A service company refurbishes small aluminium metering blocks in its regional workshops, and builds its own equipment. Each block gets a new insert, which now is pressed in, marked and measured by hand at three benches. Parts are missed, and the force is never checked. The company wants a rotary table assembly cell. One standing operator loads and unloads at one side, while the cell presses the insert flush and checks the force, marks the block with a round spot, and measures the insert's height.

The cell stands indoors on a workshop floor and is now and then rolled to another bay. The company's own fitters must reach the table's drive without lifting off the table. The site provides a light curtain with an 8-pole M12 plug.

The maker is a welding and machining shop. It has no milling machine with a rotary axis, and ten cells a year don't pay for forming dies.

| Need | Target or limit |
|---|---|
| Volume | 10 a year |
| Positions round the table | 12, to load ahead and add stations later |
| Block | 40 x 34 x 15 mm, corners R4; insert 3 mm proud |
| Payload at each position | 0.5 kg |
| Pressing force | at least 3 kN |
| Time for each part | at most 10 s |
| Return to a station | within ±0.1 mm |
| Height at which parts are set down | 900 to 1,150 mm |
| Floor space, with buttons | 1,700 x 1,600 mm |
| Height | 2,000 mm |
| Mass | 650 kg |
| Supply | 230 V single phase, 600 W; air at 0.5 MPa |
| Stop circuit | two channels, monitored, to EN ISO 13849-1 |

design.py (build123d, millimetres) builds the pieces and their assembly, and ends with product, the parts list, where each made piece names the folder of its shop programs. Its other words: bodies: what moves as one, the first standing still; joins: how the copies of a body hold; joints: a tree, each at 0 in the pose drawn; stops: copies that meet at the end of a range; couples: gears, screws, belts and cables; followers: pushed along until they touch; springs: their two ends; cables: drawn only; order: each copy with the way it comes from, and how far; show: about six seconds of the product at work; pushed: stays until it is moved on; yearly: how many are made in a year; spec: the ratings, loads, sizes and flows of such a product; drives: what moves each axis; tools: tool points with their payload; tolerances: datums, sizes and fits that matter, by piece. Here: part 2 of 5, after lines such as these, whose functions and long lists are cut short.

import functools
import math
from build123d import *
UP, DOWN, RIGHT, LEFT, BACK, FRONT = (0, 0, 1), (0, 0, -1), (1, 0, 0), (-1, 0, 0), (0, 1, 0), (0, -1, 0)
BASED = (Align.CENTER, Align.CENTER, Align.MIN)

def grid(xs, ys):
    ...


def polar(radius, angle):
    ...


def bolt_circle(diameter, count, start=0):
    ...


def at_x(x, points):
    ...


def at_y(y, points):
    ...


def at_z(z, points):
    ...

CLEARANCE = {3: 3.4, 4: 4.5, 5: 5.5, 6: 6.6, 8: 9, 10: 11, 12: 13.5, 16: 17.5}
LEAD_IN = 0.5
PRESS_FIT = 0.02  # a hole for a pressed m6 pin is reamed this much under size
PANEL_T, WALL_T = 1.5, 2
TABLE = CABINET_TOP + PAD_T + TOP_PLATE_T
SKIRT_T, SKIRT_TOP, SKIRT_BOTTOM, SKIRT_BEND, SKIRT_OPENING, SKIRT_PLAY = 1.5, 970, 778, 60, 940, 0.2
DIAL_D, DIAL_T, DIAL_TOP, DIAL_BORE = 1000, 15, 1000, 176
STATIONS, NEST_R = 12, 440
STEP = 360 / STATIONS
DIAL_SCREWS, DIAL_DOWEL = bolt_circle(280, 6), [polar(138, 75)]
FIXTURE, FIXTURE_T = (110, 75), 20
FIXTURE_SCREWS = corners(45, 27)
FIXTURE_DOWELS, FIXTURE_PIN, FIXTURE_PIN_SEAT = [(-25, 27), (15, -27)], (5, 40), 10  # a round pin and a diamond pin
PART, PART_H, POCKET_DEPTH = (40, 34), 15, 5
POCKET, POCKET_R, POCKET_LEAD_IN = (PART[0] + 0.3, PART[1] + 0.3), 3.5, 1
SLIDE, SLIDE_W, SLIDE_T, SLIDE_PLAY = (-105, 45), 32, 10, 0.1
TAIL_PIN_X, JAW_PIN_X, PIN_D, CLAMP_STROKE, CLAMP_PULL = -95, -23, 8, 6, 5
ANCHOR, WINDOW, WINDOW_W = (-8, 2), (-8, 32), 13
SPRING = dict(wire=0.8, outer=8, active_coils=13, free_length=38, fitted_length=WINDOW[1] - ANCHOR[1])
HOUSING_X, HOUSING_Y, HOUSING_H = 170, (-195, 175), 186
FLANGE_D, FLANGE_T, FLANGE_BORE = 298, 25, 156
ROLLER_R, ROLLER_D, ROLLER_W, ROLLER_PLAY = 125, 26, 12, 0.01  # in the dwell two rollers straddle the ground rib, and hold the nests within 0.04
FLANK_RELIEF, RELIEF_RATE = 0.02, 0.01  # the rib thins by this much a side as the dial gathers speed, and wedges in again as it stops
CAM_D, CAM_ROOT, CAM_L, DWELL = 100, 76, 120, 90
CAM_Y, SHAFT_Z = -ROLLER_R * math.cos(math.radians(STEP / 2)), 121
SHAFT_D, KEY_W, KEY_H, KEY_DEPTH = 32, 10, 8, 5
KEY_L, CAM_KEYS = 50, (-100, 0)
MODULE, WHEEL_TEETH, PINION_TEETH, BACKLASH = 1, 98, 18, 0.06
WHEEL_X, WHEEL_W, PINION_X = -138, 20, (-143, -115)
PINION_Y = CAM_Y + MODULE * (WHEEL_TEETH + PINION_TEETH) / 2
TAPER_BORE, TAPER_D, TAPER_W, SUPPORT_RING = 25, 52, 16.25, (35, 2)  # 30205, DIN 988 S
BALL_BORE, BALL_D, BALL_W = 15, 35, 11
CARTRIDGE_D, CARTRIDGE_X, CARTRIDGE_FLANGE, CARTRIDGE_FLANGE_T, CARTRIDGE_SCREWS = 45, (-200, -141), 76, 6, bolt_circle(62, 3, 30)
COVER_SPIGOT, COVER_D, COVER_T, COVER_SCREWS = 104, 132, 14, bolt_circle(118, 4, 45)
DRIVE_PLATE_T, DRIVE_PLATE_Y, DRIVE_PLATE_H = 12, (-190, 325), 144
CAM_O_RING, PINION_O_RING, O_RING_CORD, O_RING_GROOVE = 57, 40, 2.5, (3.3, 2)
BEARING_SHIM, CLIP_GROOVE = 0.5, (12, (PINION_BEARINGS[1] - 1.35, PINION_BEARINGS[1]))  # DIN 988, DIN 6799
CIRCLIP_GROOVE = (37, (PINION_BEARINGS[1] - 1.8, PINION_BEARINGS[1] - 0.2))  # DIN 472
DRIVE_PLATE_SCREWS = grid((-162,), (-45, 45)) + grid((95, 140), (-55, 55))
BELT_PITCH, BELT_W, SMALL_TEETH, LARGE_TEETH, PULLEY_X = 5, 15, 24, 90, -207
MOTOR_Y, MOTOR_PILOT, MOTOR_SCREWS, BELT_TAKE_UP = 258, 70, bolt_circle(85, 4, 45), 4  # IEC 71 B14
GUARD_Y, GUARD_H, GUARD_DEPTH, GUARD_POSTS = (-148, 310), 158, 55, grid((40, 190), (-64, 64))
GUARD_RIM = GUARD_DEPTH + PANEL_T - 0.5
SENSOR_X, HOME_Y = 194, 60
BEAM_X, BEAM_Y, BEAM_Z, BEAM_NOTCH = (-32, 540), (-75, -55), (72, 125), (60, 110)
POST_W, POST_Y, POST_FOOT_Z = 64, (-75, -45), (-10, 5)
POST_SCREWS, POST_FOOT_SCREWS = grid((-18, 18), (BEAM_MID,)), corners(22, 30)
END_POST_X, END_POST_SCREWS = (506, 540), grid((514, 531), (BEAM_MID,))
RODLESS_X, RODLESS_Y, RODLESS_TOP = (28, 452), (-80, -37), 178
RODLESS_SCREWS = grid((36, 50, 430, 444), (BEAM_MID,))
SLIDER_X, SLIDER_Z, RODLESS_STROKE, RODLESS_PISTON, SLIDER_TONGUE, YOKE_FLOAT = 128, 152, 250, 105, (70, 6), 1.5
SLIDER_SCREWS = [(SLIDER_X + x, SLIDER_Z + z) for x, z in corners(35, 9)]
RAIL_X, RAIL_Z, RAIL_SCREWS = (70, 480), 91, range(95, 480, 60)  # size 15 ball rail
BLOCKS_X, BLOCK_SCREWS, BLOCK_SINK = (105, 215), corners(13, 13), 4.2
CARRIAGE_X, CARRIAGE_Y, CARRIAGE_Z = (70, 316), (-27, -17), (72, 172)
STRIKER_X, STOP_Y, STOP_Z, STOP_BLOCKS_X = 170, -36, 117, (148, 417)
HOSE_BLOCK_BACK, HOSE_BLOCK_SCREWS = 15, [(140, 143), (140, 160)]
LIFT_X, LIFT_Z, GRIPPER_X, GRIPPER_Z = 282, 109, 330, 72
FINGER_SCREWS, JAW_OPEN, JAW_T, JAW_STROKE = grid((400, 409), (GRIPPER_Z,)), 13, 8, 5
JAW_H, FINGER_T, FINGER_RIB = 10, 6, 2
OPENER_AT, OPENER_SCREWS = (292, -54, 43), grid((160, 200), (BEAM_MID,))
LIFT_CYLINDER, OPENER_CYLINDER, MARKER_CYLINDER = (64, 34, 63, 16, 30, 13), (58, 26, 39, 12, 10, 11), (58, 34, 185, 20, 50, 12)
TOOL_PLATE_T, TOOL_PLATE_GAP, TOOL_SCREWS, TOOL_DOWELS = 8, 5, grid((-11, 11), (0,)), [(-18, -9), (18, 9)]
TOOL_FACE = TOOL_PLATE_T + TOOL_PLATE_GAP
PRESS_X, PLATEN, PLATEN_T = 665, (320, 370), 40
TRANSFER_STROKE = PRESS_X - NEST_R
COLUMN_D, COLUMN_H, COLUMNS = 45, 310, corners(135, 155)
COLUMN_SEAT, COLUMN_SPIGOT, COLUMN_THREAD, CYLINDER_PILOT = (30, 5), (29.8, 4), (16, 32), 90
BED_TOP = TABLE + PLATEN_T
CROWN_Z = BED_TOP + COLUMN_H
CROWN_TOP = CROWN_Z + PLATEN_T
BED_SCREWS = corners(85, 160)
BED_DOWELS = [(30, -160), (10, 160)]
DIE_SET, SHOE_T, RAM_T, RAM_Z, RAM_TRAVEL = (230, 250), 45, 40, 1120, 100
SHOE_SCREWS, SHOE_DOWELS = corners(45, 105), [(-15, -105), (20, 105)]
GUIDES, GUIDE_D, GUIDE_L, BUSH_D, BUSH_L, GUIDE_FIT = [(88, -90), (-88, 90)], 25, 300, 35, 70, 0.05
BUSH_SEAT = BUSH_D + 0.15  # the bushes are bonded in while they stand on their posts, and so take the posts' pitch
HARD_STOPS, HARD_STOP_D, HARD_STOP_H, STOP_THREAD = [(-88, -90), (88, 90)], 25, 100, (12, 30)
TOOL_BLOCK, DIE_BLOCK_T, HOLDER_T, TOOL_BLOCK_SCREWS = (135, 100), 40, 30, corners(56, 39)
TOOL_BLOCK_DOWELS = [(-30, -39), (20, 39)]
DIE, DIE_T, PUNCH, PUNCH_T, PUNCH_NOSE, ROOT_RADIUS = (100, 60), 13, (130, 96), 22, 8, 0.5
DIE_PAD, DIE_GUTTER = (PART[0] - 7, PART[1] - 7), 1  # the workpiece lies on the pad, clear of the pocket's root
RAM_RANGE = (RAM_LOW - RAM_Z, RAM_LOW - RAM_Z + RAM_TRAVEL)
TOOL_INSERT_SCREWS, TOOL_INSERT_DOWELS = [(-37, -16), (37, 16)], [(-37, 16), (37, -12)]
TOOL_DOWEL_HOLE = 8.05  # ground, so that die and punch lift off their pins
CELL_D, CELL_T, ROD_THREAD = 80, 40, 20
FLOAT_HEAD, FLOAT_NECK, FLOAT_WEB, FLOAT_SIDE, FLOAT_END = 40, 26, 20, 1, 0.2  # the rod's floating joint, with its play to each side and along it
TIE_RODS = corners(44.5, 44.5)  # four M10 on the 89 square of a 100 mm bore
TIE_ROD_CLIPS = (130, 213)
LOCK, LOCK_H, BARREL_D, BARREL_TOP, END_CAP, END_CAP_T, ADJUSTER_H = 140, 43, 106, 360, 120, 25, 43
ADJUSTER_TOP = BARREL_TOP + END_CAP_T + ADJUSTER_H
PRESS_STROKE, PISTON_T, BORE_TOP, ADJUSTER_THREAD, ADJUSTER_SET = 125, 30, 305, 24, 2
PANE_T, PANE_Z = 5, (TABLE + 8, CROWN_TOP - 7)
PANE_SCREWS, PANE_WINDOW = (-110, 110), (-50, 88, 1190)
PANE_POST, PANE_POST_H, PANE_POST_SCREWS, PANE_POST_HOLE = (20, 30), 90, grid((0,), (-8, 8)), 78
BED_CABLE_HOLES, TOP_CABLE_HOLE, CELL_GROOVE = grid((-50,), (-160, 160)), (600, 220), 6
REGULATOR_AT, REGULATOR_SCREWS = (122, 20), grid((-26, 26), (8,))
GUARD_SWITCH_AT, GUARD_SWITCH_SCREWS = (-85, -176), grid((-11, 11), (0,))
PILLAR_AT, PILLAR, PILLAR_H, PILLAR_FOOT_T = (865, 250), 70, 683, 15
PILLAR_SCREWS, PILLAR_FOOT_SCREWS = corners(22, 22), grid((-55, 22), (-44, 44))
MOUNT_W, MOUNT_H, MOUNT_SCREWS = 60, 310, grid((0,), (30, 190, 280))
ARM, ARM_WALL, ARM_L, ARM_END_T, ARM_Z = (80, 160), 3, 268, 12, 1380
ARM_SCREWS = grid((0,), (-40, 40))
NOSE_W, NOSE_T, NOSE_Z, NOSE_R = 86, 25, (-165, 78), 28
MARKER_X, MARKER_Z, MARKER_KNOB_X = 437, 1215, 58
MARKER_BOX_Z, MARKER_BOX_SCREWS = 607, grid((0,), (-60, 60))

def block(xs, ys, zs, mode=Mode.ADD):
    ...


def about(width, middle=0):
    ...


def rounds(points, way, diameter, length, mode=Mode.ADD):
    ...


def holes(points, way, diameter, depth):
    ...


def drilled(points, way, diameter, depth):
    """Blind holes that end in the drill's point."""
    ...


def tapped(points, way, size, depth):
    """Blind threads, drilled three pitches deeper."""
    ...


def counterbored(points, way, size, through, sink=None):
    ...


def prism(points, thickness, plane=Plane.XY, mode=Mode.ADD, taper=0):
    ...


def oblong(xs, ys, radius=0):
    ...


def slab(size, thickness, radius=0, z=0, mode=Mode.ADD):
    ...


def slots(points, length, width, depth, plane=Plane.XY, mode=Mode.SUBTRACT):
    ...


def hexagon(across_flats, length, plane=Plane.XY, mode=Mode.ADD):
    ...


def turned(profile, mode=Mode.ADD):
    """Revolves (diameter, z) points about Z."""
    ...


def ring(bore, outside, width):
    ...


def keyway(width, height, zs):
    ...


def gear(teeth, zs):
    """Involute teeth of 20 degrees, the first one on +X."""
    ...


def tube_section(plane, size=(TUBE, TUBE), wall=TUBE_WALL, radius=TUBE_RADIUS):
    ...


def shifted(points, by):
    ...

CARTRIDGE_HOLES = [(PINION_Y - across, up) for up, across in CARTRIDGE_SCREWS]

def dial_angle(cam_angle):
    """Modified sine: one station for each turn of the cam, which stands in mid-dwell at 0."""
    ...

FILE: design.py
def groove_section(cam_angle):
    """The width that the follower sweeps at each height, square to its way at the middle of the flank; the flanks are relieved where it moves."""
    angle = math.radians(dial_angle(cam_angle) - STEP / 2)
    rate = dial_angle(cam_angle + 0.5) - dial_angle(cam_angle - 0.5)
    x, y = ROLLER_R * math.sin(angle), ROLLER_R * math.cos(angle)
    heights = CAM_ROOT / 2 - 10, CAM_ROOT / 2, (CAM_D + CAM_ROOT) / 4, CAM_D / 2 + 3
    normals = [Vector(x * rate + z, -y * rate).normalized() for z in heights]
    across = normals[2] * (ROLLER_D / 2 + ROLLER_PLAY + FLANK_RELIEF * math.tanh(rate / RELIEF_RATE))
    left, right = ([(Vector(x, -CAM_Y - y, z) + across * side / normal.dot(normals[2])).rotate(Axis.X, -cam_angle) for z, normal in zip(heights, normals)] for side in (-1, 1))
    flanks = [Edge.make_spline(points, parameters=list(heights)) for points in (left, right)]
    return Face(Wire([Edge.make_line(left[0], right[0]), flanks[1], Edge.make_line(right[-1], left[-1]), flanks[0]]))


def make_barrel_cam():
    reaches = [-270, *(turn + angle for turn in (0, 360) for angle in (-180, -DWELL // 2, DWELL // 2)), 540, 630]
    with BuildPart() as part:
        Cylinder(CAM_D / 2, CAM_L, rotation=(0, 90, 0))
        for start, end in zip(reaches, reaches[1:]):
            loft([groove_section(angle) for angle in range(start, end + 1, 5)], mode=Mode.SUBTRACT)
        Cylinder(CAM_ROOT / 2, CAM_L, rotation=(0, 90, 0))
        holes([(-CAM_L / 2, 0, 0)], RIGHT, SHAFT_D, CAM_L)
        block(about(CAM_L), about(KEY_W), (0, KEYWAY_TO), Mode.SUBTRACT)
    return part.part


KEYWAY_TO = SHAFT_D / 2 + 3.3  # DIN 6885
SHOULDER_X = HOUSING_X - TAPER_W
SUPPORT_X = SUPPORT_RING[1] - SHOULDER_X
JOURNAL = TAPER_BORE + 0.015  # m5
CAMSHAFT_PROFILE = [(0, 2 - HOUSING_X), (TAPER_BORE - 2, 2 - HOUSING_X), (JOURNAL, 3 - HOUSING_X), (JOURNAL, SUPPORT_X), (28, SUPPORT_X), (30, SUPPORT_X + 1),
                    (30, WHEEL_X + 6), (SHAFT_D - 0.03, WHEEL_X + 7), (SHAFT_D - 0.03, CAM_L / 2), (40, CAM_L / 2), (40, CAM_L / 2 + 15), (SHAFT_D, CAM_L / 2 + 19),
                    (SHAFT_D, SHOULDER_X), (JOURNAL, SHOULDER_X), (JOURNAL, HOUSING_X), (20, HOUSING_X + 3), (20, 201), (18, 202), (0, 202)]


def keyseat(radius):
    """The plane of a key's underside, with x along the shaft."""
    return Plane((radius, 0, 0), x_dir=UP, z_dir=RIGHT)


def make_camshaft():
    with BuildPart() as part:
        turned(CAMSHAFT_PROFILE)
        slots(grid(CAM_KEYS, (0,)), KEY_L, KEY_W, KEY_H, keyseat(SHAFT_D / 2 - KEY_DEPTH))
    return part.part


WHEEL_L, WHEEL_HUB = -CAM_L / 2 - WHEEL_X, 50


def make_cam_wheel():
    with BuildPart() as part:
        gear(WHEEL_TEETH, (0, WHEEL_W))
        Cylinder(WHEEL_HUB / 2, WHEEL_L, align=BASED)
        turned([(0, 0), (SHAFT_D + 1, 0), (SHAFT_D, LEAD_IN), (SHAFT_D, WHEEL_L - LEAD_IN), (SHAFT_D + 1, WHEEL_L), (0, WHEEL_L)], Mode.SUBTRACT)
        keyway(KEY_W, KEYWAY_TO, (0, WHEEL_L))
    return part.part


PINION_END, PULLEY_KEY = -231, (-216, 20, 5, 4.5)  # the key's place, length, width and seat
PULLEY_SEAT, PINION_JOURNAL = BALL_BORE - 0.01, BALL_BORE + 0.012  # g6 and m5


def make_pinion_shaft():
    floor, (low, high) = CLIP_GROOVE
    with BuildPart() as part:
        gear(PINION_TEETH, PINION_X)
        turned([(0, PINION_END), (BALL_BORE - 2, PINION_END), (PULLEY_SEAT, PINION_END + 1), (PULLEY_SEAT, low), (floor, low), (floor, high), (PINION_JOURNAL, high),
                (PINION_JOURNAL, PINION_X[0]), (0, PINION_X[0])])
        slots([(PULLEY_KEY[0], 0)], *PULLEY_KEY[1:3], 5, keyseat(PULLEY_KEY[3]))
    return part.part


CARTRIDGE_SEAT = -HOUSING_X - DRIVE_PLATE_T
CARTRIDGE_BACK = CARTRIDGE_SEAT - CARTRIDGE_FLANGE_T
CARTRIDGE_PROFILE = [(BALL_D + 2, CARTRIDGE_X[0]), (CARTRIDGE_D - 1, CARTRIDGE_X[0]), (CARTRIDGE_D, CARTRIDGE_X[0] + LEAD_IN), (CARTRIDGE_D, CARTRIDGE_BACK),
                     (CARTRIDGE_FLANGE, CARTRIDGE_BACK), (CARTRIDGE_FLANGE, CARTRIDGE_SEAT), (CARTRIDGE_D - 0.03, CARTRIDGE_SEAT), (CARTRIDGE_D - 0.03, CARTRIDGE_X[1] - 1),
                     (CARTRIDGE_D - 2, CARTRIDGE_X[1]), (BALL_D - 5, CARTRIDGE_X[1]), (BALL_D - 5, PINION_X[0]), (BALL_D, PINION_X[0]), (BALL_D, CARTRIDGE_X[0] + 1)]
CARTRIDGE_GROOVE = (CARTRIDGE_D - 2 * O_RING_GROOVE[1], about(O_RING_GROOVE[0], 6 - HOUSING_X))


def make_pinion_cartridge():
    """It holds the pinion's two bearings apart in one bore, and comes out with them while the cam stays locked in its own."""
    with BuildPart() as part:
        turned(CARTRIDGE_PROFILE)
        for (floor, (low, high)), mouth in ((CARTRIDGE_GROOVE, CARTRIDGE_FLANGE), (CIRCLIP_GROOVE, BALL_BORE)):
            turned([(floor, low), (mouth, low), (mouth, high), (floor, high)], Mode.SUBTRACT)
        holes(at_z(CARTRIDGE_BACK, CARTRIDGE_SCREWS), UP, CLEARANCE[6], CARTRIDGE_FLANGE_T)
    return part.part


def make_lock_nut():
    with BuildPart() as part:
        turned([(30, 0), (45, 0), (45, 5), (40, 7), (30, 7)])
        with PolarLocations(22.5, 4):
            Box(4, 5, 14, mode=Mode.SUBTRACT)
    return part.part


def make_taper_cone():
    with BuildPart() as part:
        turned([(TAPER_BORE + 2, 0), (48, 0), (40.5, 15), (TAPER_BORE, 15), (TAPER_BORE, 1)])
    return part.part


def make_taper_cup():
    with BuildPart() as part:
        turned([(46.45, 3.25), (TAPER_D, 3.25), (TAPER_D, TAPER_W - 1), (TAPER_D - 2, TAPER_W), (39.95, TAPER_W)])
    return part.part


COVER_PROFILE = [(TAPER_D + 1, -16), (COVER_SPIGOT - 2, -16), (COVER_SPIGOT - 0.08, -14), (COVER_SPIGOT - 0.08, 0), (COVER_D, 0), (COVER_D, COVER_T - 1), (COVER_D - 2, COVER_T),
                 (36, COVER_T), (35, COVER_T - LEAD_IN), (35, BEARING_SHIM), (TAPER_D, BEARING_SHIM), (TAPER_D, -15.5)]
COVER_GROOVE = (99.2, (-10, -6))  # for the O-ring: its floor's diameter, and its sides


def make_bearing_cover():
    floor, (low, high) = COVER_GROOVE
    with BuildPart() as part:
        turned(COVER_PROFILE)
        turned([(floor, low), (COVER_D, low), (COVER_D, high), (floor, high)], Mode.SUBTRACT)
        holes(at_z(0, COVER_SCREWS), UP, CLEARANCE[6], COVER_T)
    return part.part


def make_o_ring(bore, cord):
    with BuildPart() as part:
        Torus((bore + cord) / 2, cord / 2)
    return part.part


def make_shaft_seal(shaft, outside):
    with BuildPart() as part:
        turned([(shaft + 2, 0), (outside, 0), (outside, 7), (outside - 3, 7), (outside - 3, 2), (shaft + 4, 2), (shaft + 4, 6), (shaft - 0.6, 6), (shaft - 0.6, 4)])
    return part.part


def make_v_ring():
    """Stretched onto the flange; its lip is drawn into the lid that it presses on."""
    with BuildPart() as part:
        turned([(FLANGE_D - 2, 3), (FLANGE_D + 11, -0.6), (FLANGE_D + 14, -0.6), (FLANGE_D + 5, 3.5), (FLANGE_D + 13, 4), (FLANGE_D + 11, 8), (FLANGE_D - 2, 8)])
    return part.part


def make_switch_cam():
    """Its lobe passes 2 mm from the sensor during the dwell; its hub stays 12 mm off."""
    hub, lobe, half = 18, 28, DWELL / 3
    flank = half + math.degrees(math.acos(hub / lobe))
    with BuildPart() as part:
        with BuildSketch():
            with BuildLine():
                ThreePointArc(polar(lobe, 180 - half), (-lobe, 0), polar(lobe, 180 + half))
                Line(polar(lobe, 180 + half), polar(hub, 180 + flank))
                ThreePointArc(polar(hub, 180 + flank), (hub, 0), polar(hub, 180 - flank))
                Line(polar(hub, 180 - flank), polar(lobe, 180 - half))
            make_face()
        extrude(amount=12, dir=UP)
        holes([(0, 0, 0)], UP, 20, 12)
        holes([(hub, 0, 6)], LEFT, 5, 10)
    return part.part


def make_drive_plate():
    """The housing's end cover and the stop of the camshaft's cup. It stays on when motor, belt or pinion come off."""
    with BuildPart() as part:
        prism(oblong(DRIVE_PLATE_Y, about(DRIVE_PLATE_H), 10), DRIVE_PLATE_T)
        holes([(PINION_Y, 0, 0)], UP, CARTRIDGE_D + 1, DRIVE_PLATE_T)
        holes(at_z(0, CARTRIDGE_HOLES), UP, 7, DRIVE_PLATE_T)
        holes(at_z(0, DRIVE_PLATE_SCREWS), UP, CLEARANCE[6], DRIVE_PLATE_T)
        holes(at_z(0, GUARD_POSTS), UP, 4, DRIVE_PLATE_T)
        with Locations((CAM_Y, 0, DRIVE_PLATE_T - O_RING_GROOVE[1])):
            add(ring(*about(2 * O_RING_GROOVE[0], CAM_O_RING + O_RING_CORD), O_RING_GROOVE[1]), mode=Mode.SUBTRACT)
        slots([(MOTOR_Y, 0)], MOTOR_PILOT + BELT_TAKE_UP, MOTOR_PILOT + 0.2, DRIVE_PLATE_T)
        slots(shifted(MOTOR_SCREWS, (MOTOR_Y, 0)), CLEARANCE[6] + BELT_TAKE_UP, CLEARANCE[6], DRIVE_PLATE_T)
    return part.part


def make_belt_guard():
    """A tray with four bent sides and open corners."""
    t, length, rim = PANEL_T, GUARD_Y[1] - GUARD_Y[0], GUARD_RIM
    with BuildPart() as part:
        for span, width, plane in ((length, GUARD_H, Plane.XZ), (GUARD_H, length, Plane.YZ)):
            a, run = span / 2, width - 4 * t
            prism([(-a, rim), (-a, 0, 2 * t), (a, 0, 2 * t), (a, rim), (a - t, rim), (a - t, t, t), (t - a, t, t), (t - a, rim)], run, plane.offset(-run / 2))
        holes(at_z(0, shifted(GUARD_POSTS, (-sum(GUARD_Y) / 2, 0))), UP, 5, t)
    return part.part


def make_guard_spacer():
    with BuildPart() as part:
        hexagon(7, GUARD_DEPTH)
        rounds([(0, 0, 0)], DOWN, 4, 8)
        holes([(0, 0, GUARD_DEPTH)], DOWN, 4, 10)
    return part.part


def pulley_radius(teeth):
    return teeth * BELT_PITCH / (2 * math.pi) - 0.57


def pulley_teeth(teeth):
    Cylinder(pulley_radius(teeth), 20, align=BASED)
    holes(at_z(1.5, bolt_circle(2 * pulley_radius(teeth) - 1, teeth)), UP, 3.1, 17)


def make_large_pulley():
    """Dished, so that its rim runs round the outer end of the cartridge."""
    with BuildPart() as part:
        pulley_teeth(LARGE_TEETH)
        holes([(0, 0, 5)], UP, 124, 15)
        rounds([(0, 0, 0)], DOWN, 36, 22)
        holes([(0, 0, -22)], UP, BALL_BORE, 27)
        keyway(5, 9.8, (-22, 5))
        holes([(-18, 0, -6)], RIGHT, 5, 12)
    return part.part


SMALL_SET_SCREW = 23


def make_small_pulley():
    with BuildPart() as part:
        pulley_teeth(SMALL_TEETH)
        rounds([(0, 0, 0), (0, 0, 18.5)], UP, 42, 1.5)
        rounds([(0, 0, 20)], UP, 30, 10)
        holes([(0, 0, 0)], UP, 14, 30)
        keyway(5, 9.3, (0, 30))
        holes([(15, 0, SMALL_SET_SCREW)], LEFT, 5, 6.5)
    return part.part


def make_belt():
    # drawn without its teeth
    span, large, small = MOTOR_Y - PINION_Y, pulley_radius(LARGE_TEETH), pulley_radius(SMALL_TEETH)
    angle = math.degrees(math.acos((large - small) / span))
    with BuildPart() as part:
        for back, mode in ((1.7, Mode.ADD), (0, Mode.SUBTRACT)):
            (ax, ay), (bx, by) = polar(large + back, angle), polar(small + back, angle)
            with BuildSketch():
                with BuildLine():
                    ThreePointArc((ax, ay), (-large - back, 0), (ax, -ay))
                    Line((ax, -ay), (span + bx, -by))
                    ThreePointArc((span + bx, -by), (span + small + back, 0), (span + bx, by))
                    Line((span + bx, by), (ax, ay))
                make_face()
            extrude(amount=BELT_W, dir=UP, mode=mode)
    return part.part


def make_motor_stator():
    """Flange, finned frame, terminal box, and the cowl over brake and fan."""
    with BuildPart() as part:
        turned([(15.1, -2.5), (MOTOR_PILOT, -2.5), (MOTOR_PILOT, 0), (105, 0), (105, 14), (120, 24), (120, 160), (138, 160), (138, 262, 12), (0, 262),
                (0, 190), (15.1, 190), (15.1, 140), (65, 140), (65, 45), (15.1, 45)])
        with Locations((0, 0, 92)), PolarLocations(63, 20):
            Box(12, 3, 128)
        block(about(84), (-108, -55), (45, 130))
        holes(at_z(0, MOTOR_SCREWS), UP, 6, 12)
    return part.part


def make_motor_rotor():
    with BuildPart() as part:
        turned([(0, -30), (13, -30), (14, -29.5), (14, 0), (15, 0), (15, 45.2), (64.4, 45.2), (64.4, 139.8), (15, 139.8), (15, 188), (0, 188)])
        slots([(-18, 0)], 20, 5, 5, keyseat(4), Mode.ADD)
    return part.part


def make_sensor_bracket():
    reach = SENSOR_X - HOUSING_X
    with BuildPart() as part:
        prism([(0, -21), (reach + 12, -21, 2), (reach + 12, 21, 2), (0, 21)], 14, Plane.XY.offset(-7))
        holes([(reach, 0, -7)], UP, 12, 14)
        holes(at_x(0, grid((-14, 14), (0,))), RIGHT, CLEARANCE[5], reach + 12)
    return part.part


def make_proximity_sensor():
    with BuildPart() as part:
        turned([(0, -60), (10, -60), (10, -55), (12, -55), (12, 0), (0, 0)])
    return part.part


def make_oil_plug(window=0):
    with BuildPart() as part:
        hexagon(22, 8)
        rounds([(0, 0, 0)], DOWN, 16, 10)
        if window:
            holes([(0, 0, 8)], DOWN, window, 2)
    return part.part


# ---------------------------------------------------------------- dial and fixtures

STATION_PLACES = [Rot(0, 0, STEP * k) * Pos(NEST_R, 0, DIAL_TOP) for k in range(STATIONS)]


def at_stations(points):
    return [tuple((place * Pos(*p)).position)[:2] for place in STATION_PLACES for p in points]


def make_dial():
    with BuildPart() as part:
        Cylinder(DIAL_D / 2, DIAL_T, align=BASED)
        holes([(0, 0, 0)], UP, DIAL_BORE, DIAL_T)
        counterbored(at_z(DIAL_T, DIAL_SCREWS), DOWN, 8, DIAL_T, 6)
        holes(at_z(0, DIAL_DOWEL), UP, 10, DIAL_T)
        holes(at_z(0, at_stations(FIXTURE_SCREWS) + [(SENSOR_X, HOME_Y)]), UP, 6, DIAL_T)
        holes(at_z(0, at_stations(FIXTURE_DOWELS)), UP, 5 - PRESS_FIT, DIAL_T)
    return part.part


def make_fixture_base():
    floor = FIXTURE_T - SLIDE_T
    with BuildPart() as part:
        slab(FIXTURE, FIXTURE_T, 2)
        block(about(FIXTURE[0]), about(SLIDE_W), (floor, FIXTURE_T), Mode.SUBTRACT)
        block(ANCHOR, about(SPRING["outer"]), (floor, FIXTURE_T))
        holes(at_z(0, FIXTURE_SCREWS), UP, CLEARANCE[6], FIXTURE_T)
        holes(at_z(0, FIXTURE_DOWELS), UP, 5, FIXTURE_T)
    return part.part


def part_pocket(part, top):
    """The seat of the workpiece, with its lead-in."""
    slab(POCKET, POCKET_DEPTH, POCKET_R, top - POCKET_DEPTH, Mode.SUBTRACT)
    chamfer(part.faces().sort_by(Axis.Z)[-1].inner_wires().edges(), POCKET_LEAD_IN)


def make_nest():
    with BuildPart() as part:
        slab(FIXTURE, FIXTURE_T, 2)
        part_pocket(part, FIXTURE_T)
        slots([(JAW_PIN_X - CLAMP_STROKE / 2 + 0.5, 0)], PIN_D + CLAMP_STROKE + 1, PIN_D + 1, FIXTURE_T)
        counterbored(at_z(FIXTURE_T, FIXTURE_SCREWS), DOWN, 6, FIXTURE_T)
        holes(at_z(0, FIXTURE_DOWELS), UP, 5, FIXTURE_T)
    return part.part


def make_clamp_slide():
    with BuildPart() as part:
        prism(oblong(SLIDE, about(SLIDE_W - 2 * SLIDE_PLAY), 4), SLIDE_T - 2 * SLIDE_PLAY)
        prism(oblong(WINDOW, about(WINDOW_W), 2.2), SLIDE_T, mode=Mode.SUBTRACT)
        holes(at_z(0, grid((TAIL_PIN_X, JAW_PIN_X), (0,))), UP, PIN_D - PRESS_FIT, SLIDE_T)
    return part.part


def make_clamp_pin():
    """Its cone stands above the nest, so that a workpiece pushed in by hand opens the clamp."""
    with BuildPart() as part:
        turned([(0, 0), (PIN_D - 1, 0), (PIN_D, LEAD_IN), (PIN_D, 29), (3, 34), (0, 34)])
    return part.part


def make_clamp_spring():
    return ring(SPRING["outer"] - 2 * SPRING["wire"], SPRING["outer"], SPRING["fitted_length"])


# ---------------------------------------------------------------- transfer

def mounting_holes(cylinder):
    _, _, length, _, _, pitch = cylinder
    return grid((-pitch, pitch), (length / 4, 3 * length / 4))


def make_guided_body(cylinder):
    """The body stands on z = 0; its tool plate comes out below."""
    width, thick, length, bore, stroke, _ = cylinder
    with BuildPart() as part:
        slab((width, thick), length, 2)
        holes(at_z(0, grid(about(width - 16), (0,))), UP, 8.1, length)
        holes([(0, 0, 0)], UP, 6.1, 10)
        holes([(0, 0, 10)], UP, bore, stroke + 10)
        holes(at_y(-thick / 2, mounting_holes(cylinder)), BACK, CLEARANCE[4], thick)
        for x, y in grid((8 - width / 2, 0, width / 2 - 8), about(thick - 3)):
            block(about(4, x), about(3, y), (0, length), Mode.SUBTRACT)
        for z in (14, stroke + 16):
            block(about(4), about(3, 1.5 - thick / 2), about(10, z))  # end switches in their groove
        rounds(at_z(length, grid((-8, 8), (0,))), UP, 9, 12)
    return part.part


def make_guided_rod(cylinder):
    """Tool plate, guide rods and piston, drawn in."""
    width, thick, length, bore, stroke, _ = cylinder
    with BuildPart() as part:
        slab((width - 2, thick - 4), TOOL_PLATE_T, 2, -TOOL_FACE)
        rounds(at_z(-TOOL_PLATE_GAP, grid(about(width - 16), (0,))), UP, 8, length + 4)
        rounds([(0, 0, -TOOL_PLATE_GAP)], UP, 6, stroke + 16)
        rounds([(0, 0, stroke + 10)], UP, bore - 0.1, 10)
        holes(at_z(-TOOL_FACE, TOOL_SCREWS), UP, 5, TOOL_PLATE_T)
        holes(at_z(-TOOL_FACE, TOOL_DOWELS), UP, 4, TOOL_PLATE_T)
    return part.part


def make_post_foot():
    height = POST_FOOT_Z[1] - POST_FOOT_Z[0]
    with BuildPart() as part:
        prism(oblong(about(POST_W), (POST_Y[0], 45), 2), height)
        holes([(0, 0, 0)], UP, 44, height)
        counterbored(at_z(height, POST_FOOT_SCREWS), DOWN, 6, height)
        counterbored(at_z(0, POST_SCREWS), UP, 6, height)
    return part.part


def post(xs, ys, height, screws, size):
    """A block with threads in both ends."""
    with BuildPart() as part:
        block(xs, ys, (0, height))
        tapped(at_z(0, screws), UP, size, 2 * size + 2)
        tapped(at_z(height, screws), DOWN, size, 2 * size + 2)
    return part.part


def make_centre_post():
    return post(about(POST_W), POST_Y, BEAM_NOTCH[1] - POST_FOOT_Z[1], POST_SCREWS, 6)


def make_end_post():
    return post(END_POST_X, BEAM_Y, DIAL_TOP + BEAM_Z[0] - BED_TOP, END_POST_SCREWS, 6)


STOP_SCREWS = [(x + s, STOP_Z) for x in STOP_BLOCKS_X for s in (-5, 5)]
STRIKER_SCREWS = grid(about(10, STRIKER_X), (STOP_Z,))
CARRIAGE_SCREWS = [p for x in BLOCKS_X for p in shifted(BLOCK_SCREWS, (x, RAIL_Z))]


def make_beam():
    (x0, x1), (z0, z1), (notch_x, notch_z), thick = BEAM_X, BEAM_Z, BEAM_NOTCH, BEAM_Y[1] - BEAM_Y[0]
    with BuildPart() as part:
        prism([(x0, notch_z), (notch_x, notch_z, 10), (notch_x, z0), (x1, z0), (x1, z1), (x0, z1)], thick, Plane.XZ.offset(-BEAM_Y[1]))
        tapped(at_y(BEAM_Y[1], grid(RAIL_SCREWS, (RAIL_Z,))), FRONT, 4, 12)
        counterbored(at_y(BEAM_Y[0], STOP_SCREWS), BACK, 4, thick)
        counterbored(at_z(z1, POST_SCREWS + END_POST_SCREWS), DOWN, 6, z1 - z0)
        tapped(at_z(z1, RODLESS_SCREWS), DOWN, 5, 10)
        tapped(at_z(z0, OPENER_SCREWS), UP, 6, 12)
    return part.part


def make_ball_rail():
    with BuildPart() as part:
        block(RAIL_X, (0, 15), about(15))
        for z in (-7.5, 7.5):
            block(RAIL_X, (5, 10), about(4, z), Mode.SUBTRACT)
        counterbored(at_y(15, grid(RAIL_SCREWS, (0,))), FRONT, 4, 15)
    return part.part


def make_rail_block():
    with BuildPart() as part:
        block(about(40), (4.3, 28), about(34))
        block(about(61), (4.8, 27), about(33))
        block(about(61), (0, 15.05), about(11.1), Mode.SUBTRACT)
        block(about(61), (9.95, 15.05), about(15.1), Mode.SUBTRACT)
        block(about(61), (0, 5.05), about(15.1), Mode.SUBTRACT)
        holes(at_y(28, BLOCK_SCREWS), FRONT, 4, 5)
    return part.part


def make_rodless_cylinder():
    """Its stroke runs on past both shock absorbers, so that these alone place the carriage."""
    middle, bore_x = sum(RODLESS_Y) / 2, about(RODLESS_STROKE + RODLESS_PISTON, SLIDER_X + TRANSFER_STROKE / 2)
    with BuildPart() as part:
        prism(oblong(RODLESS_Y, (BEAM_Z[1] + 5, RODLESS_TOP - 2), 3), RODLESS_X[1] - RODLESS_X[0], Plane.YZ.offset(RODLESS_X[0]))
        for x in (RODLESS_X[0] + 15, RODLESS_X[1] - 15):
            block(about(30, x), RODLESS_Y, (BEAM_Z[1], RODLESS_TOP))
        for x in (SLIDER_X, SLIDER_X + TRANSFER_STROKE):
            block(about(24, x), about(5, -45), (RODLESS_TOP - 3, RODLESS_TOP))  # end switches
        holes([(bore_x[0], middle, SLIDER_Z)], RIGHT, 25, bore_x[1] - bore_x[0])
        block(bore_x, (middle, RODLESS_Y[1]), about(6.2, SLIDER_Z), Mode.SUBTRACT)
        counterbored(at_z(RODLESS_TOP, RODLESS_SCREWS), DOWN, 5, 60, 6)
    return part.part

def make_rodless_slider():
    middle = sum(RODLESS_Y) / 2
    with BuildPart() as part:
        rounds([(SLIDER_X - RODLESS_PISTON / 2, middle, SLIDER_Z)], RIGHT, 24.9, RODLESS_PISTON)
        block(about(SLIDER_TONGUE[0], SLIDER_X), (middle, CARRIAGE_Y[0] - YOKE_FLOAT), about(SLIDER_TONGUE[1], SLIDER_Z))
    return part.part


def make_floating_yoke():
    """The slider's tongue drives it along the rail and leaves it free across."""
    with BuildPart() as part:
        block(about(100, SLIDER_X), (RODLESS_Y[1] + YOKE_FLOAT, CARRIAGE_Y[0]), about(32, SLIDER_Z))
        block(about(SLIDER_TONGUE[0], SLIDER_X), (RODLESS_Y[1], CARRIAGE_Y[0]), about(SLIDER_TONGUE[1] + 2 * YOKE_FLOAT, SLIDER_Z), Mode.SUBTRACT)
        holes(at_y(CARRIAGE_Y[0], SLIDER_SCREWS), FRONT, 5, 10)
    return part.part


def make_carriage():
    thick = CARRIAGE_Y[1] - CARRIAGE_Y[0]
    with BuildPart() as part:
        prism(oblong(CARRIAGE_X, CARRIAGE_Z, 4), thick, Plane.XZ.offset(-CARRIAGE_Y[1]))
        counterbored(at_y(CARRIAGE_Y[1], CARRIAGE_SCREWS), FRONT, 4, thick, BLOCK_SINK)
        counterbored(at_y(CARRIAGE_Y[1], STRIKER_SCREWS), FRONT, 4, thick)
        counterbored(at_y(CARRIAGE_Y[1], SLIDER_SCREWS), FRONT, 5, thick)
        holes(at_y(CARRIAGE_Y[1], shifted(mounting_holes(LIFT_CYLINDER), (LIFT_X, LIFT_Z)) + HOSE_BLOCK_SCREWS), FRONT, 4, thick)
    return part.part


def make_striker():
    with BuildPart() as part:
        block(about(20), (-16, 0), about(14))
        tapped(at_y(0, grid((-5, 5), (0,))), FRONT, 4, 9)
    return part.part


def make_stop_block():
    with BuildPart() as part:
        block(about(20), (0, 26), about(14))
        holes([(-10, STOP_Y - BEAM_Y[1], 0)], RIGHT, 8, 20)
        tapped(at_y(0, grid((-5, 5), (0,))), BACK, 4, 7)
    return part.part


def make_shock_absorber():
    """Drawn with its plunger pushed in; the carriage stops on its nose."""
    with BuildPart() as part:
        turned([(0, 0), (6.6, 0), (6.6, 4), (8, 5), (8, 45), (0, 45)])
    return part.part


def make_hose_block():
    with BuildPart() as part:
        block((130, 166), (CARRIAGE_Y[1], HOSE_BLOCK_BACK), (136, 168))
        holes(at_y(HOSE_BLOCK_BACK, HOSE_BLOCK_SCREWS), FRONT, CLEARANCE[4], 40)
    return part.part


ARM_TOP = LIFT_Z - TOOL_FACE - LIFT_CYLINDER[4]
GRIPPER_SCREWS, GRIPPER_DOWELS = grid((-6, 6), (GRIPPER_Z + 9,)), grid((-10, 10), (GRIPPER_Z + 2,))


def make_gripper_arm():
    low, upright = ARM_TOP - 10, GRIPPER_X - 10
    with BuildPart() as part:
        prism([(LIFT_X - 25, low), (GRIPPER_X, low), (GRIPPER_X, GRIPPER_Z + 15), (upright, GRIPPER_Z + 15), (upright, ARM_TOP, 5.5), (LIFT_X - 25, ARM_TOP)], 30, Plane.XZ.offset(-15))
        counterbored(at_z(low, shifted(TOOL_SCREWS, (LIFT_X, 0))), UP, 5, 10, 5)
        holes(at_x(upright, GRIPPER_SCREWS), RIGHT, CLEARANCE[5], 10)
        holes(at_z(low, shifted(TOOL_DOWELS, (LIFT_X, 0))), UP, 4 - PRESS_FIT, 10)
        holes(at_x(upright, GRIPPER_DOWELS), RIGHT, 4 - PRESS_FIT, 10)
    return part.part


def make_gripper_body():
    with BuildPart() as part:
        prism(oblong(about(42), about(28), 2), 50, Plane.YZ)
        block((50, 62), about(50), about(22))
        block((53, 59), about(2 * (JAW_OPEN + JAW_T)), about(14.1), Mode.SUBTRACT)
        block((59, 62), about(2 * (JAW_OPEN + JAW_T)), about(10.1), Mode.SUBTRACT)
        block((59, 62), about(2 * (JAW_OPEN - JAW_STROKE)), about(12))
        holes(at_x(0, shifted(GRIPPER_SCREWS, (0, -GRIPPER_Z))), RIGHT, 5, 10)
        holes(at_x(0, shifted(GRIPPER_DOWELS, (0, -GRIPPER_Z))), RIGHT, 4, 8)
    return part.part


def make_gripper_jaw():
    """A jaw with its rack, which runs past that of the other jaw."""
    with BuildPart() as part:
        block((53.05, 84), (JAW_OPEN, JAW_OPEN + JAW_T), about(JAW_H))
        block((53.05, 58.95), (JAW_OPEN, JAW_OPEN + JAW_T), about(14))
        block((53.05, 58.95), (-2, JAW_OPEN), (0.5, 7))
        holes(at_y(JAW_OPEN, shifted(FINGER_SCREWS, (-GRIPPER_X, -GRIPPER_Z))), BACK, 4, JAW_T)
    return part.part


def make_finger():
    """Two ribs hug the jaw, and keep the tip at its height."""
    low, heel, rib_end = 2 * FIXTURE_T + 2, 394, 412
    under, over = about(JAW_H + 8, GRIPPER_Z)
    with BuildPart() as part:
        prism([(heel, under, 2), (410, under, 6), (424, low, 2), (NEST_R + 15, low, 2), (NEST_R + 15, low + 9, 2), (433, low + 9, 6), (416, over, 2), (heel, over, 2)],
              FINGER_T + FINGER_RIB)
        block((heel, rib_end), about(JAW_H + 0.1, GRIPPER_Z), (FINGER_T, FINGER_T + FINGER_RIB), Mode.SUBTRACT)
        block((rib_end, NEST_R + 15), (low, over), (FINGER_T, FINGER_T + FINGER_RIB), Mode.SUBTRACT)
        holes(at_z(0, FINGER_SCREWS), UP, CLEARANCE[4], FINGER_T)
    return part.part


def make_front_finger():
    return mirror(make_finger(), Plane.XY)


OPENER_PLACE = Plane(OPENER_AT, x_dir=BACK, z_dir=LEFT).location
OPENER_TOP = OPENER_AT[2] + OPENER_CYLINDER[1] / 2
HOOK_X = OPENER_AT[0] + TOOL_FACE + OPENER_CYLINDER[4]


def make_opener_bracket():
    top = OPENER_TOP + 10
    with BuildPart() as part:
        prism([(63, BEAM_Z[0]), (63, BEAM_Z[0] - 4), (145, 32), (220, 32), (220, OPENER_TOP, 9), (OPENER_AT[0], OPENER_TOP), (OPENER_AT[0], top), (220, top, 5.5),
               (220, BEAM_Z[0])], 40, Plane.XZ.offset(-BEAM_Y[0] - 40))
        counterbored(at_z(32, OPENER_SCREWS), UP, 6, 40, 10)
        holes([(OPENER_AT[0] - z, OPENER_AT[1] + y, OPENER_TOP) for y, z in mounting_holes(OPENER_CYLINDER)], UP, 4, 10)
    return part.part


def make_opener_hook():
    """It reaches over the circle of the tail pins and hangs down outside it."""
    claw = NEST_R + TAIL_PIN_X + PIN_D / 2 + OPENER_CYLINDER[4] - CLAMP_PULL - HOOK_X
    with BuildPart() as part:
        block((0, 8), (-72, 8), (34, 52))
        prism([(0, -72), (8, -72), (8, -24, 7), (claw + 6, -24), (claw + 6, 8), (0, 8)], 8, Plane.XY.offset(44))
        block((claw, claw + 6), about(16), (28, 52))
        holes(at_x(0, shifted(TOOL_SCREWS, OPENER_AT[1:])), RIGHT, CLEARANCE[5], 8)
    return part.part


# ---------------------------------------------------------------- press

PANE_POSTS = grid(((PANE_POST[0] - PLATEN[0]) / 2,), PANE_SCREWS)
PANE_POST_HOLES = [p for post_at in PANE_POSTS for p in shifted(PANE_POST_SCREWS, post_at)]


def pane_threads(sides):
    for way in sides:
        along = PLATEN[0 if way[0] else 1] / 2
        tapped([(-way[0] * along + abs(way[1]) * s, -way[1] * along + abs(way[0]) * s, PLATEN_T / 2) for s in PANE_SCREWS], way, 5, 9)


def make_press_bed():
    with BuildPart() as part:
        slab(PLATEN, PLATEN_T, 3)
        counterbored(at_z(0, COLUMNS), UP, 16, PLATEN_T)
        holes(at_z(PLATEN_T, COLUMNS), DOWN, *COLUMN_SEAT)
        counterbored(at_z(0, shifted(END_POST_SCREWS, (-PRESS_X, 0)) + PANE_POST_HOLES), UP, 6, PLATEN_T)
        holes(at_z(0, BED_DOWELS), UP, 8, PLATEN_T)
        counterbored(at_z(PLATEN_T, BED_SCREWS), DOWN, 10, PLATEN_T)
        tapped(at_z(PLATEN_T, SHOE_SCREWS), DOWN, 10, 20)
        holes(at_z(0, SHOE_DOWELS), UP, 8 - PRESS_FIT, PLATEN_T)
        holes(at_z(0, BED_CABLE_HOLES), UP, CLEARANCE[16], PLATEN_T)
        pane_threads((BACK, FRONT, LEFT))
    return part.part


def make_press_crown():
    with BuildPart() as part:
        slab(PLATEN, PLATEN_T, 3)
        holes([(0, 0, 0)], UP, CYLINDER_PILOT, PLATEN_T)
        holes(at_z(0, COLUMNS), UP, *COLUMN_SEAT)
        counterbored(at_z(PLATEN_T, COLUMNS), DOWN, 16, PLATEN_T)
        counterbored(at_z(0, TIE_RODS), UP, 10, PLATEN_T)
        tapped(at_z(PLATEN_T, shifted(REGULATOR_SCREWS, REGULATOR_AT)), DOWN, 4, 8)
        tapped(at_z(0, shifted(GUARD_SWITCH_SCREWS, GUARD_SWITCH_AT)), UP, 4, 9)
        pane_threads((BACK, FRONT, LEFT, RIGHT))
    return part.part


def pillar_profile(diameter, height):
    return [(0, 0), (diameter - 2, 0), (diameter, 1), (diameter, height - 1), (diameter - 2, height), (0, height)]


def column_profile():
    spigot, length = COLUMN_SPIGOT
    foot = [(0, -length), (spigot - 2, -length), (spigot, 1 - length), (spigot, 0), (COLUMN_D - 2, 0), (COLUMN_D, 1)]
    return foot + [(d, COLUMN_H - z) for d, z in foot[::-1]]


def make_press_column():
    with BuildPart() as part:
        turned(column_profile())
        tapped([(0, 0, -COLUMN_SPIGOT[1])], UP, *COLUMN_THREAD)
        tapped([(0, 0, COLUMN_H + COLUMN_SPIGOT[1])], DOWN, *COLUMN_THREAD)
    return part.part


def make_pane_post():
    with BuildPart() as part:
        slab(PANE_POST, PANE_POST_H)
        tapped(at_z(0, PANE_POST_SCREWS), UP, 6, 14)
        tapped([(-PANE_POST[0] / 2, 0, PANE_POST_HOLE)], RIGHT, 5, 10)
    return part.part


def make_hard_stop():
    with BuildPart() as part:
        turned(pillar_profile(HARD_STOP_D, HARD_STOP_H))
        tapped([(0, 0, 0)], UP, 8, 16)
        tapped([(0, 0, HARD_STOP_H)], DOWN, *STOP_THREAD)
    return part.part


def make_die_shoe():
    with BuildPart() as part:
        slab(DIE_SET, SHOE_T, 4)
        holes(at_z(0, GUIDES), UP, GUIDE_D, SHOE_T)
        counterbored(at_z(SHOE_T, SHOE_SCREWS), DOWN, 10, SHOE_T)
        counterbored(at_z(0, HARD_STOPS), UP, 8, SHOE_T)
        holes(at_z(0, SHOE_DOWELS), UP, 8, SHOE_T)
        holes(at_z(0, TOOL_BLOCK_DOWELS), UP, 8 - PRESS_FIT, SHOE_T)
        tapped(at_z(SHOE_T, TOOL_BLOCK_SCREWS), DOWN, 6, 14)
    return part.part


def make_ram_plate():
    with BuildPart() as part:
        slab(DIE_SET, RAM_T, 4)
        holes(at_z(0, GUIDES), UP, BUSH_SEAT, RAM_T)
        holes([(0, 0, 0)], UP, FLOAT_NECK + 2 * FLOAT_SIDE, RAM_T)
        holes([(0, 0, 0)], UP, FLOAT_HEAD + 3 * FLOAT_SIDE, RAM_T - FLOAT_WEB)
        holes(at_z(0, [(x, -y) for x, y in TOOL_BLOCK_DOWELS]), UP, 8 - PRESS_FIT, RAM_T)
        tapped(at_z(0, TOOL_BLOCK_SCREWS), UP, 6, 14)
        slots([(DIE_SET[1] / 2, 0)], DIE_SET[1] - 50, 10, CELL_GROOVE, Plane((0, 0, RAM_T - CELL_GROOVE), x_dir=BACK))
    return part.part


def tool_block(thickness):
    """The block between a plate of the die set and its tool."""
    with BuildPart() as part:
        slab(TOOL_BLOCK, thickness, 3)
        counterbored(at_z(thickness, TOOL_BLOCK_SCREWS), DOWN, 6, thickness)
        holes(at_z(0, TOOL_BLOCK_DOWELS), UP, 8, thickness)
        holes(at_z(0, TOOL_INSERT_DOWELS), UP, 8 - PRESS_FIT, thickness)
        tapped(at_z(thickness, TOOL_INSERT_SCREWS), DOWN, 6, 12)
    return part.part


def make_die_block():
    return tool_block(DIE_BLOCK_T)


def make_punch_holder():
    return tool_block(HOLDER_T)


def make_die():
    with BuildPart() as part:
        slab(DIE, DIE_T, 3)
        part_pocket(part, DIE_T)
        root = DIE_T - POCKET_DEPTH - DIE_GUTTER
        slab(POCKET, DIE_GUTTER, POCKET_R, root, Mode.SUBTRACT)
        slab(DIE_PAD, DIE_GUTTER, 2, root)
        fillet(part.edges().filter_by_position(Axis.Z, *about(0.1, root)), ROOT_RADIUS)
        counterbored(at_z(DIE_T, TOOL_INSERT_SCREWS), DOWN, 6, DIE_T)
        holes(at_z(0, TOOL_INSERT_DOWELS), UP, TOOL_DOWEL_HOLE, DIE_T)
    return part.part


def make_punch():
    with BuildPart() as part:
        slab(PUNCH, PUNCH_T, 3)
        slab((PART[0] - 4, PART[1] - 4), PUNCH_NOSE, 3, PUNCH_T)
        fillet(part.faces().filter_by(Plane.XY).sort_by(Axis.Z)[1].inner_wires().edges(), ROOT_RADIUS)
        counterbored(at_z(PUNCH_T, TOOL_INSERT_SCREWS), DOWN, 6, PUNCH_T)
        holes(at_z(0, TOOL_INSERT_DOWELS), UP, TOOL_DOWEL_HOLE, PUNCH_T)
    return part.part


def make_guide_post():
    with BuildPart() as part:
        seat = GUIDE_D + GUIDE_FIT
        turned([*pillar_profile(seat, SHOE_T)[:3], (seat, SHOE_T - 1), (GUIDE_D, SHOE_T), *pillar_profile(GUIDE_D, GUIDE_L)[3:]])
    return part.part


def make_guide_bush():
    """Its collar lies under the ram plate."""
    with BuildPart() as part:
        turned([(GUIDE_D + 0.04, RAM_T - BUSH_L), (BUSH_D + 7, RAM_T - BUSH_L), (BUSH_D + 7, 0), (BUSH_D, 0), (BUSH_D, RAM_T - 1),
                (BUSH_D - 1, RAM_T), (GUIDE_D + 0.04, RAM_T)])
    return part.part


FLOAT_SHOULDER, CELL_Z = FLOAT_WEB + FLOAT_END, RAM_T + FLOAT_END
FLOAT_PROFILE = [(0, -14), (FLOAT_HEAD - 2, -14), (FLOAT_HEAD, -13), (FLOAT_HEAD, 0), (FLOAT_NECK, 0), (FLOAT_NECK, FLOAT_SHOULDER), (ROD_THREAD, FLOAT_SHOULDER),
                 (ROD_THREAD, FLOAT_SHOULDER + 17), (ROD_THREAD - 2, FLOAT_SHOULDER + 18), (0, FLOAT_SHOULDER + 18)]
FLOAT_RELIEF = (17.7, (FLOAT_SHOULDER, FLOAT_SHOULDER + 3))  # DIN 76


def make_coupling_bolt():
    """A pin spanner tightens its shoulder on the load cell, with thread lock. The ram hangs on its head and stays free to follow the guide posts."""
    floor, (low, high) = FLOAT_RELIEF
    with BuildPart() as part:
        turned(FLOAT_PROFILE)
        turned([(floor, low), (FLOAT_NECK, low), (FLOAT_NECK, high), (floor, high)], Mode.SUBTRACT)
        drilled(at_z(-14, bolt_circle(26, 2)), UP, 5, 6)
    return part.part


def make_load_cell():
    with BuildPart() as part:
        turned([(ROD_THREAD, 0), (CELL_D - 4, 0), (CELL_D, 2), (CELL_D, CELL_T - 2), (CELL_D - 4, CELL_T), (ROD_THREAD, CELL_T)])
    return part.part


def make_rod_lock():
    """The cylinder's front head, with its pilot, the lock and its ports."""
    with BuildPart() as part:
        slab((LOCK, LOCK), LOCK_H, 4)
        turned([(CELL_D + 4, -3), (CYLINDER_PILOT - 1, -3), (CYLINDER_PILOT - 0.1, -2.5), (CYLINDER_PILOT - 0.1, 0), (CELL_D + 4, 0)])
        holes([(0, 0, 0)], UP, 25.1, LOCK_H)
        holes(at_z(0, TIE_RODS), UP, 10, 18)
        holes(at_y(-LOCK / 2, [(0, 15)]), BACK, 17, 12)
        holes(at_y(-LOCK / 2, grid((-25, 25), (20,))), BACK, 11, 10)
    return part.part


def make_press_barrel():
    with BuildPart() as part:
        turned([(0, LOCK_H), (BARREL_D, LOCK_H), (BARREL_D, BARREL_TOP - 48), (BARREL_D + 6, BARREL_TOP - 48), (BARREL_D + 6, BARREL_TOP - 40),
                (BARREL_D - 20, BARREL_TOP - 40), (BARREL_D - 20, BARREL_TOP), (0, BARREL_TOP)])
        slab((END_CAP, END_CAP), END_CAP_T, 4, BARREL_TOP)
        rounds(at_z(LOCK_H, TIE_RODS), UP, 10, ADJUSTER_TOP + 17 - LOCK_H)
        for x, y in TIE_RODS:
            hexagon(16, 10, Plane((x, y, LOCK_H)))
        holes([(0, 0, LOCK_H)], UP, 25.1, BORE_TOP - LOCK_H)
        holes([(0, 0, BORE_TOP)], DOWN, 100, PRESS_STROKE + PISTON_T)
        holes([(0, 0, BORE_TOP)], UP, ADJUSTER_THREAD + 0.1, BARREL_TOP + END_CAP_T - BORE_TOP)
        for side in (-1, 1):
            rounds([(side * END_CAP / 2, -35, BARREL_TOP + 12)], (side, 0, 0), 16, 20)
        rounds([(50, -62, LOCK_H)], UP, 15, 45)
        block((44, 52), (-60, -46), (LOCK_H, LOCK_H + 8))
        # clips on the two front tie rods
        (left, front), _, (right, _), _ = TIE_RODS
        rounds([(left, front, TIE_ROD_CLIPS[0])], LEFT, 18, 20)
        block(about(14, right), about(14, front), about(28, TIE_ROD_CLIPS[1]))
    return part.part


def make_stroke_adjuster():
    with BuildPart() as part:
        slab((END_CAP, END_CAP), ADJUSTER_H, 4)
        holes(at_z(0, TIE_RODS), UP, 10.5, ADJUSTER_H)
        holes([(0, 0, 0)], UP, ADJUSTER_THREAD, ADJUSTER_H)
        holes(at_y(-END_CAP / 2, grid((-10, 10), (32,))), BACK, 8, 5)
    return part.part


ADJUSTER_TIP = BORE_TOP - ADJUSTER_SET
ADJUSTER_L = ADJUSTER_TOP + 38 - ADJUSTER_TIP


def make_adjuster_screw():
    """Its plain end passes a seal in the end cap, and carries the piston's bumper."""
    with BuildPart() as part:
        turned(pillar_profile(ADJUSTER_THREAD, ADJUSTER_L))
        hexagon(12, 12, Plane.XY.offset(ADJUSTER_L - 12), Mode.SUBTRACT)
    return part.part


def make_adjuster_cap():
    """The cap nut that locks the adjuster's screw."""
    with BuildPart() as part:
        turned([(0, 0), (84, 0), (84, 16), (64, 16), (64, 42), (72, 42), (72, 50, 2), (0, 50)])
        holes([(0, 0, 0)], UP, ADJUSTER_THREAD, 44)
    return part.part


def make_pilot_valve():
    """It clamps on a tie rod, at the origin."""
    with BuildPart() as part:
        prism(oblong((-28, 18), (-45, -14), 2), 80)
        block((-12, 3), (-16, 0), (20, 60))
        holes([(0, 0, 0)], UP, 10, 80)
        rounds([(2, -28, 80)], UP, 18, 62)
    return part.part


def make_press_rod():
    """From the shoulder that bears on the load cell."""
    piston = CROWN_TOP + ADJUSTER_TIP - PISTON_T - RAM_RANGE[1] - RAM_Z - CELL_Z - CELL_T
    with BuildPart() as part:
        turned([(0, -20), (ROD_THREAD - 2, -20), (ROD_THREAD, -19), (ROD_THREAD, 0), (25, 0), (25, piston), (99.9, piston), (99.9, piston + PISTON_T), (0, piston + PISTON_T)])
    return part.part


def make_press_regulator():
    with BuildPart() as part:
        block(about(64), (-2, 18), (0, 3))
        block(about(40), (-20, 30), (0, 55))
        rounds([(0, -20, 37)], FRONT, 14, 8)
        rounds([(0, -28, 37)], FRONT, 68, 22)
        holes([(0, -50, 37)], BACK, 60, 2)
        holes(at_z(0, REGULATOR_SCREWS), UP, CLEARANCE[4], 3)
    return part.part


def make_regulator_knob():
    with BuildPart() as part:
        turned([(0, 0), (18, 0), (18, 10), (28, 12), (28, 32, 6), (0, 32)])
    return part.part


def make_guard_switch():
    with BuildPart() as part:
        slab((36, 16), 13, 2)
        holes(at_z(0, GUARD_SWITCH_SCREWS), UP, CLEARANCE[4], 13)
    return part.part


PANE_H = PANE_Z[1] - PANE_Z[0]
PANE_HOLES = grid(PANE_SCREWS, (TABLE + PLATEN_T / 2 - PANE_Z[0], CROWN_Z + PLATEN_T / 2 - PANE_Z[0]))
ENTRY_PANE_HOLES = PANE_HOLES[1::2] + grid(PANE_SCREWS, (BED_TOP + PANE_POST_HOLE - PANE_Z[0],))


def guard_pane(points, screws, small=()):
    with BuildPart() as part:
        prism(points, PANE_T)
        holes(at_z(0, screws), UP, 6.5, PANE_T)
        if small:
            holes(at_z(0, small), UP, 5, PANE_T)
    return part.part


WIDE_PANE, MAGNET_AT = oblong(about(PLATEN[0] + 2 * PANE_T), (0, PANE_H), 3), (GUARD_SWITCH_AT[0], CROWN_Z - 25 - PANE_Z[0])


def make_front_pane():
    return guard_pane(WIDE_PANE, PANE_HOLES, shifted(GUARD_SWITCH_SCREWS, MAGNET_AT))


def make_back_pane():
    return guard_pane(WIDE_PANE, PANE_HOLES)


def make_guard_magnet():
    with BuildPart() as part:
        slab((36, 13), 10, 2)
        holes(at_z(0, GUARD_SWITCH_SCREWS), UP, 4, 10)
    return part.part


def make_side_pane():
    return guard_pane(oblong(about(PLATEN[1] - 1), (0, PANE_H), 3), PANE_HOLES)


def make_entry_pane():
    (back, front, top), half, low = PANE_WINDOW, PLATEN[1] / 2 - 0.5, SKIRT_TOP + 5 - PANE_Z[0]
    return guard_pane([(-half, low, 3), (back, low, 3), (back, top - PANE_Z[0], 6), (front, top - PANE_Z[0], 6), (front, low, 3), (half, low, 3),
                       (half, PANE_H, 3), (-half, PANE_H, 3)], ENTRY_PANE_HOLES)


# ---------------------------------------------------------------- marking station

CAP_SCREWS = grid((-PILLAR / 2 - MOUNT_W / 2,), (-20, 20))
ARM_RIGHT = PILLAR_AT[0] - PILLAR / 2 - MOUNT_W
ARM_LEFT = ARM_RIGHT - ARM_L - 2 * ARM_END_T
MARKER_Y = PILLAR_AT[1] - NOSE_T / 2 - MARKER_CYLINDER[1] / 2


def make_pillar_foot():
    with BuildPart() as part:
        prism(oblong((-68, PILLAR / 2), about(110), 3), PILLAR_FOOT_T)
        counterbored(at_z(0, PILLAR_SCREWS), UP, 8, PILLAR_FOOT_T)
        holes(at_z(0, PILLAR_FOOT_SCREWS), UP, CLEARANCE[8], PILLAR_FOOT_T)
    return part.part


def make_marker_pillar():
    with BuildPart() as part:
        slab((PILLAR, PILLAR), PILLAR_H)
        tapped(at_z(0, PILLAR_SCREWS), UP, 8, 16)
        tapped([(0, 0, PILLAR_H)], DOWN, 10, 20)
        counterbored(at_x(PILLAR / 2, shifted(MOUNT_SCREWS, (0, PILLAR_H - MOUNT_H))), LEFT, 8, PILLAR, 14)
        tapped(at_y(-PILLAR / 2, shifted(MARKER_BOX_SCREWS, (0, MARKER_BOX_Z))), BACK, 4, 9)
    return part.part


def make_head_mount():
    arm = ARM_Z - (TABLE + PILLAR_FOOT_T + PILLAR_H - MOUNT_H)
    with BuildPart() as part:
        slab((MOUNT_W, PILLAR), MOUNT_H)
        tapped(at_x(MOUNT_W / 2, MOUNT_SCREWS), LEFT, 8, 16)
        counterbored(at_x(MOUNT_W / 2, shifted(ARM_SCREWS, (0, arm))), LEFT, 10, MOUNT_W)
        tapped(at_z(MOUNT_H, [(0, y) for _, y in CAP_SCREWS]), DOWN, 6, 12)
    return part.part


def make_pillar_cap():
    with BuildPart() as part:
        prism(oblong((-PILLAR / 2 - MOUNT_W, PILLAR / 2 + 4), about(PILLAR + 6), 3), 10)
        holes([(0, 0, 0)], UP, CLEARANCE[10], 10)
        holes(at_z(0, CAP_SCREWS), UP, CLEARANCE[6], 10)
    return part.part


def make_eye_bolt():
    with BuildPart() as part:
        turned([(0, -27), (10, -27), (10, 0), (25, 0), (22, 7), (0, 7)])
        with Locations(Pos(0, 0, 23) * Rot(90, 0, 0)):
            Torus(17.5, 5)
    return part.part


def make_marker_arm():
    with BuildPart() as part:
        extrude(tube_section(Plane.YZ, ARM, ARM_WALL, 2 * ARM_WALL), amount=ARM_L)
        holes([(MARKER_KNOB_X, 0, ARM[1] / 2)], DOWN, 12, ARM_WALL)
    return part.part


def make_arm_end():
    with BuildPart() as part:
        slab(ARM, ARM_END_T, 2 * ARM_WALL)
        holes(at_z(0, ARM_SCREWS), UP, 10, ARM_END_T)
    return part.part


def make_marker_throttle():
    with BuildPart() as part:
        turned([(0, -8), (12, -8), (12, 0), (20, 0), (20, 10), (28, 10), (28, 32, 3), (0, 32)])
    return part.part
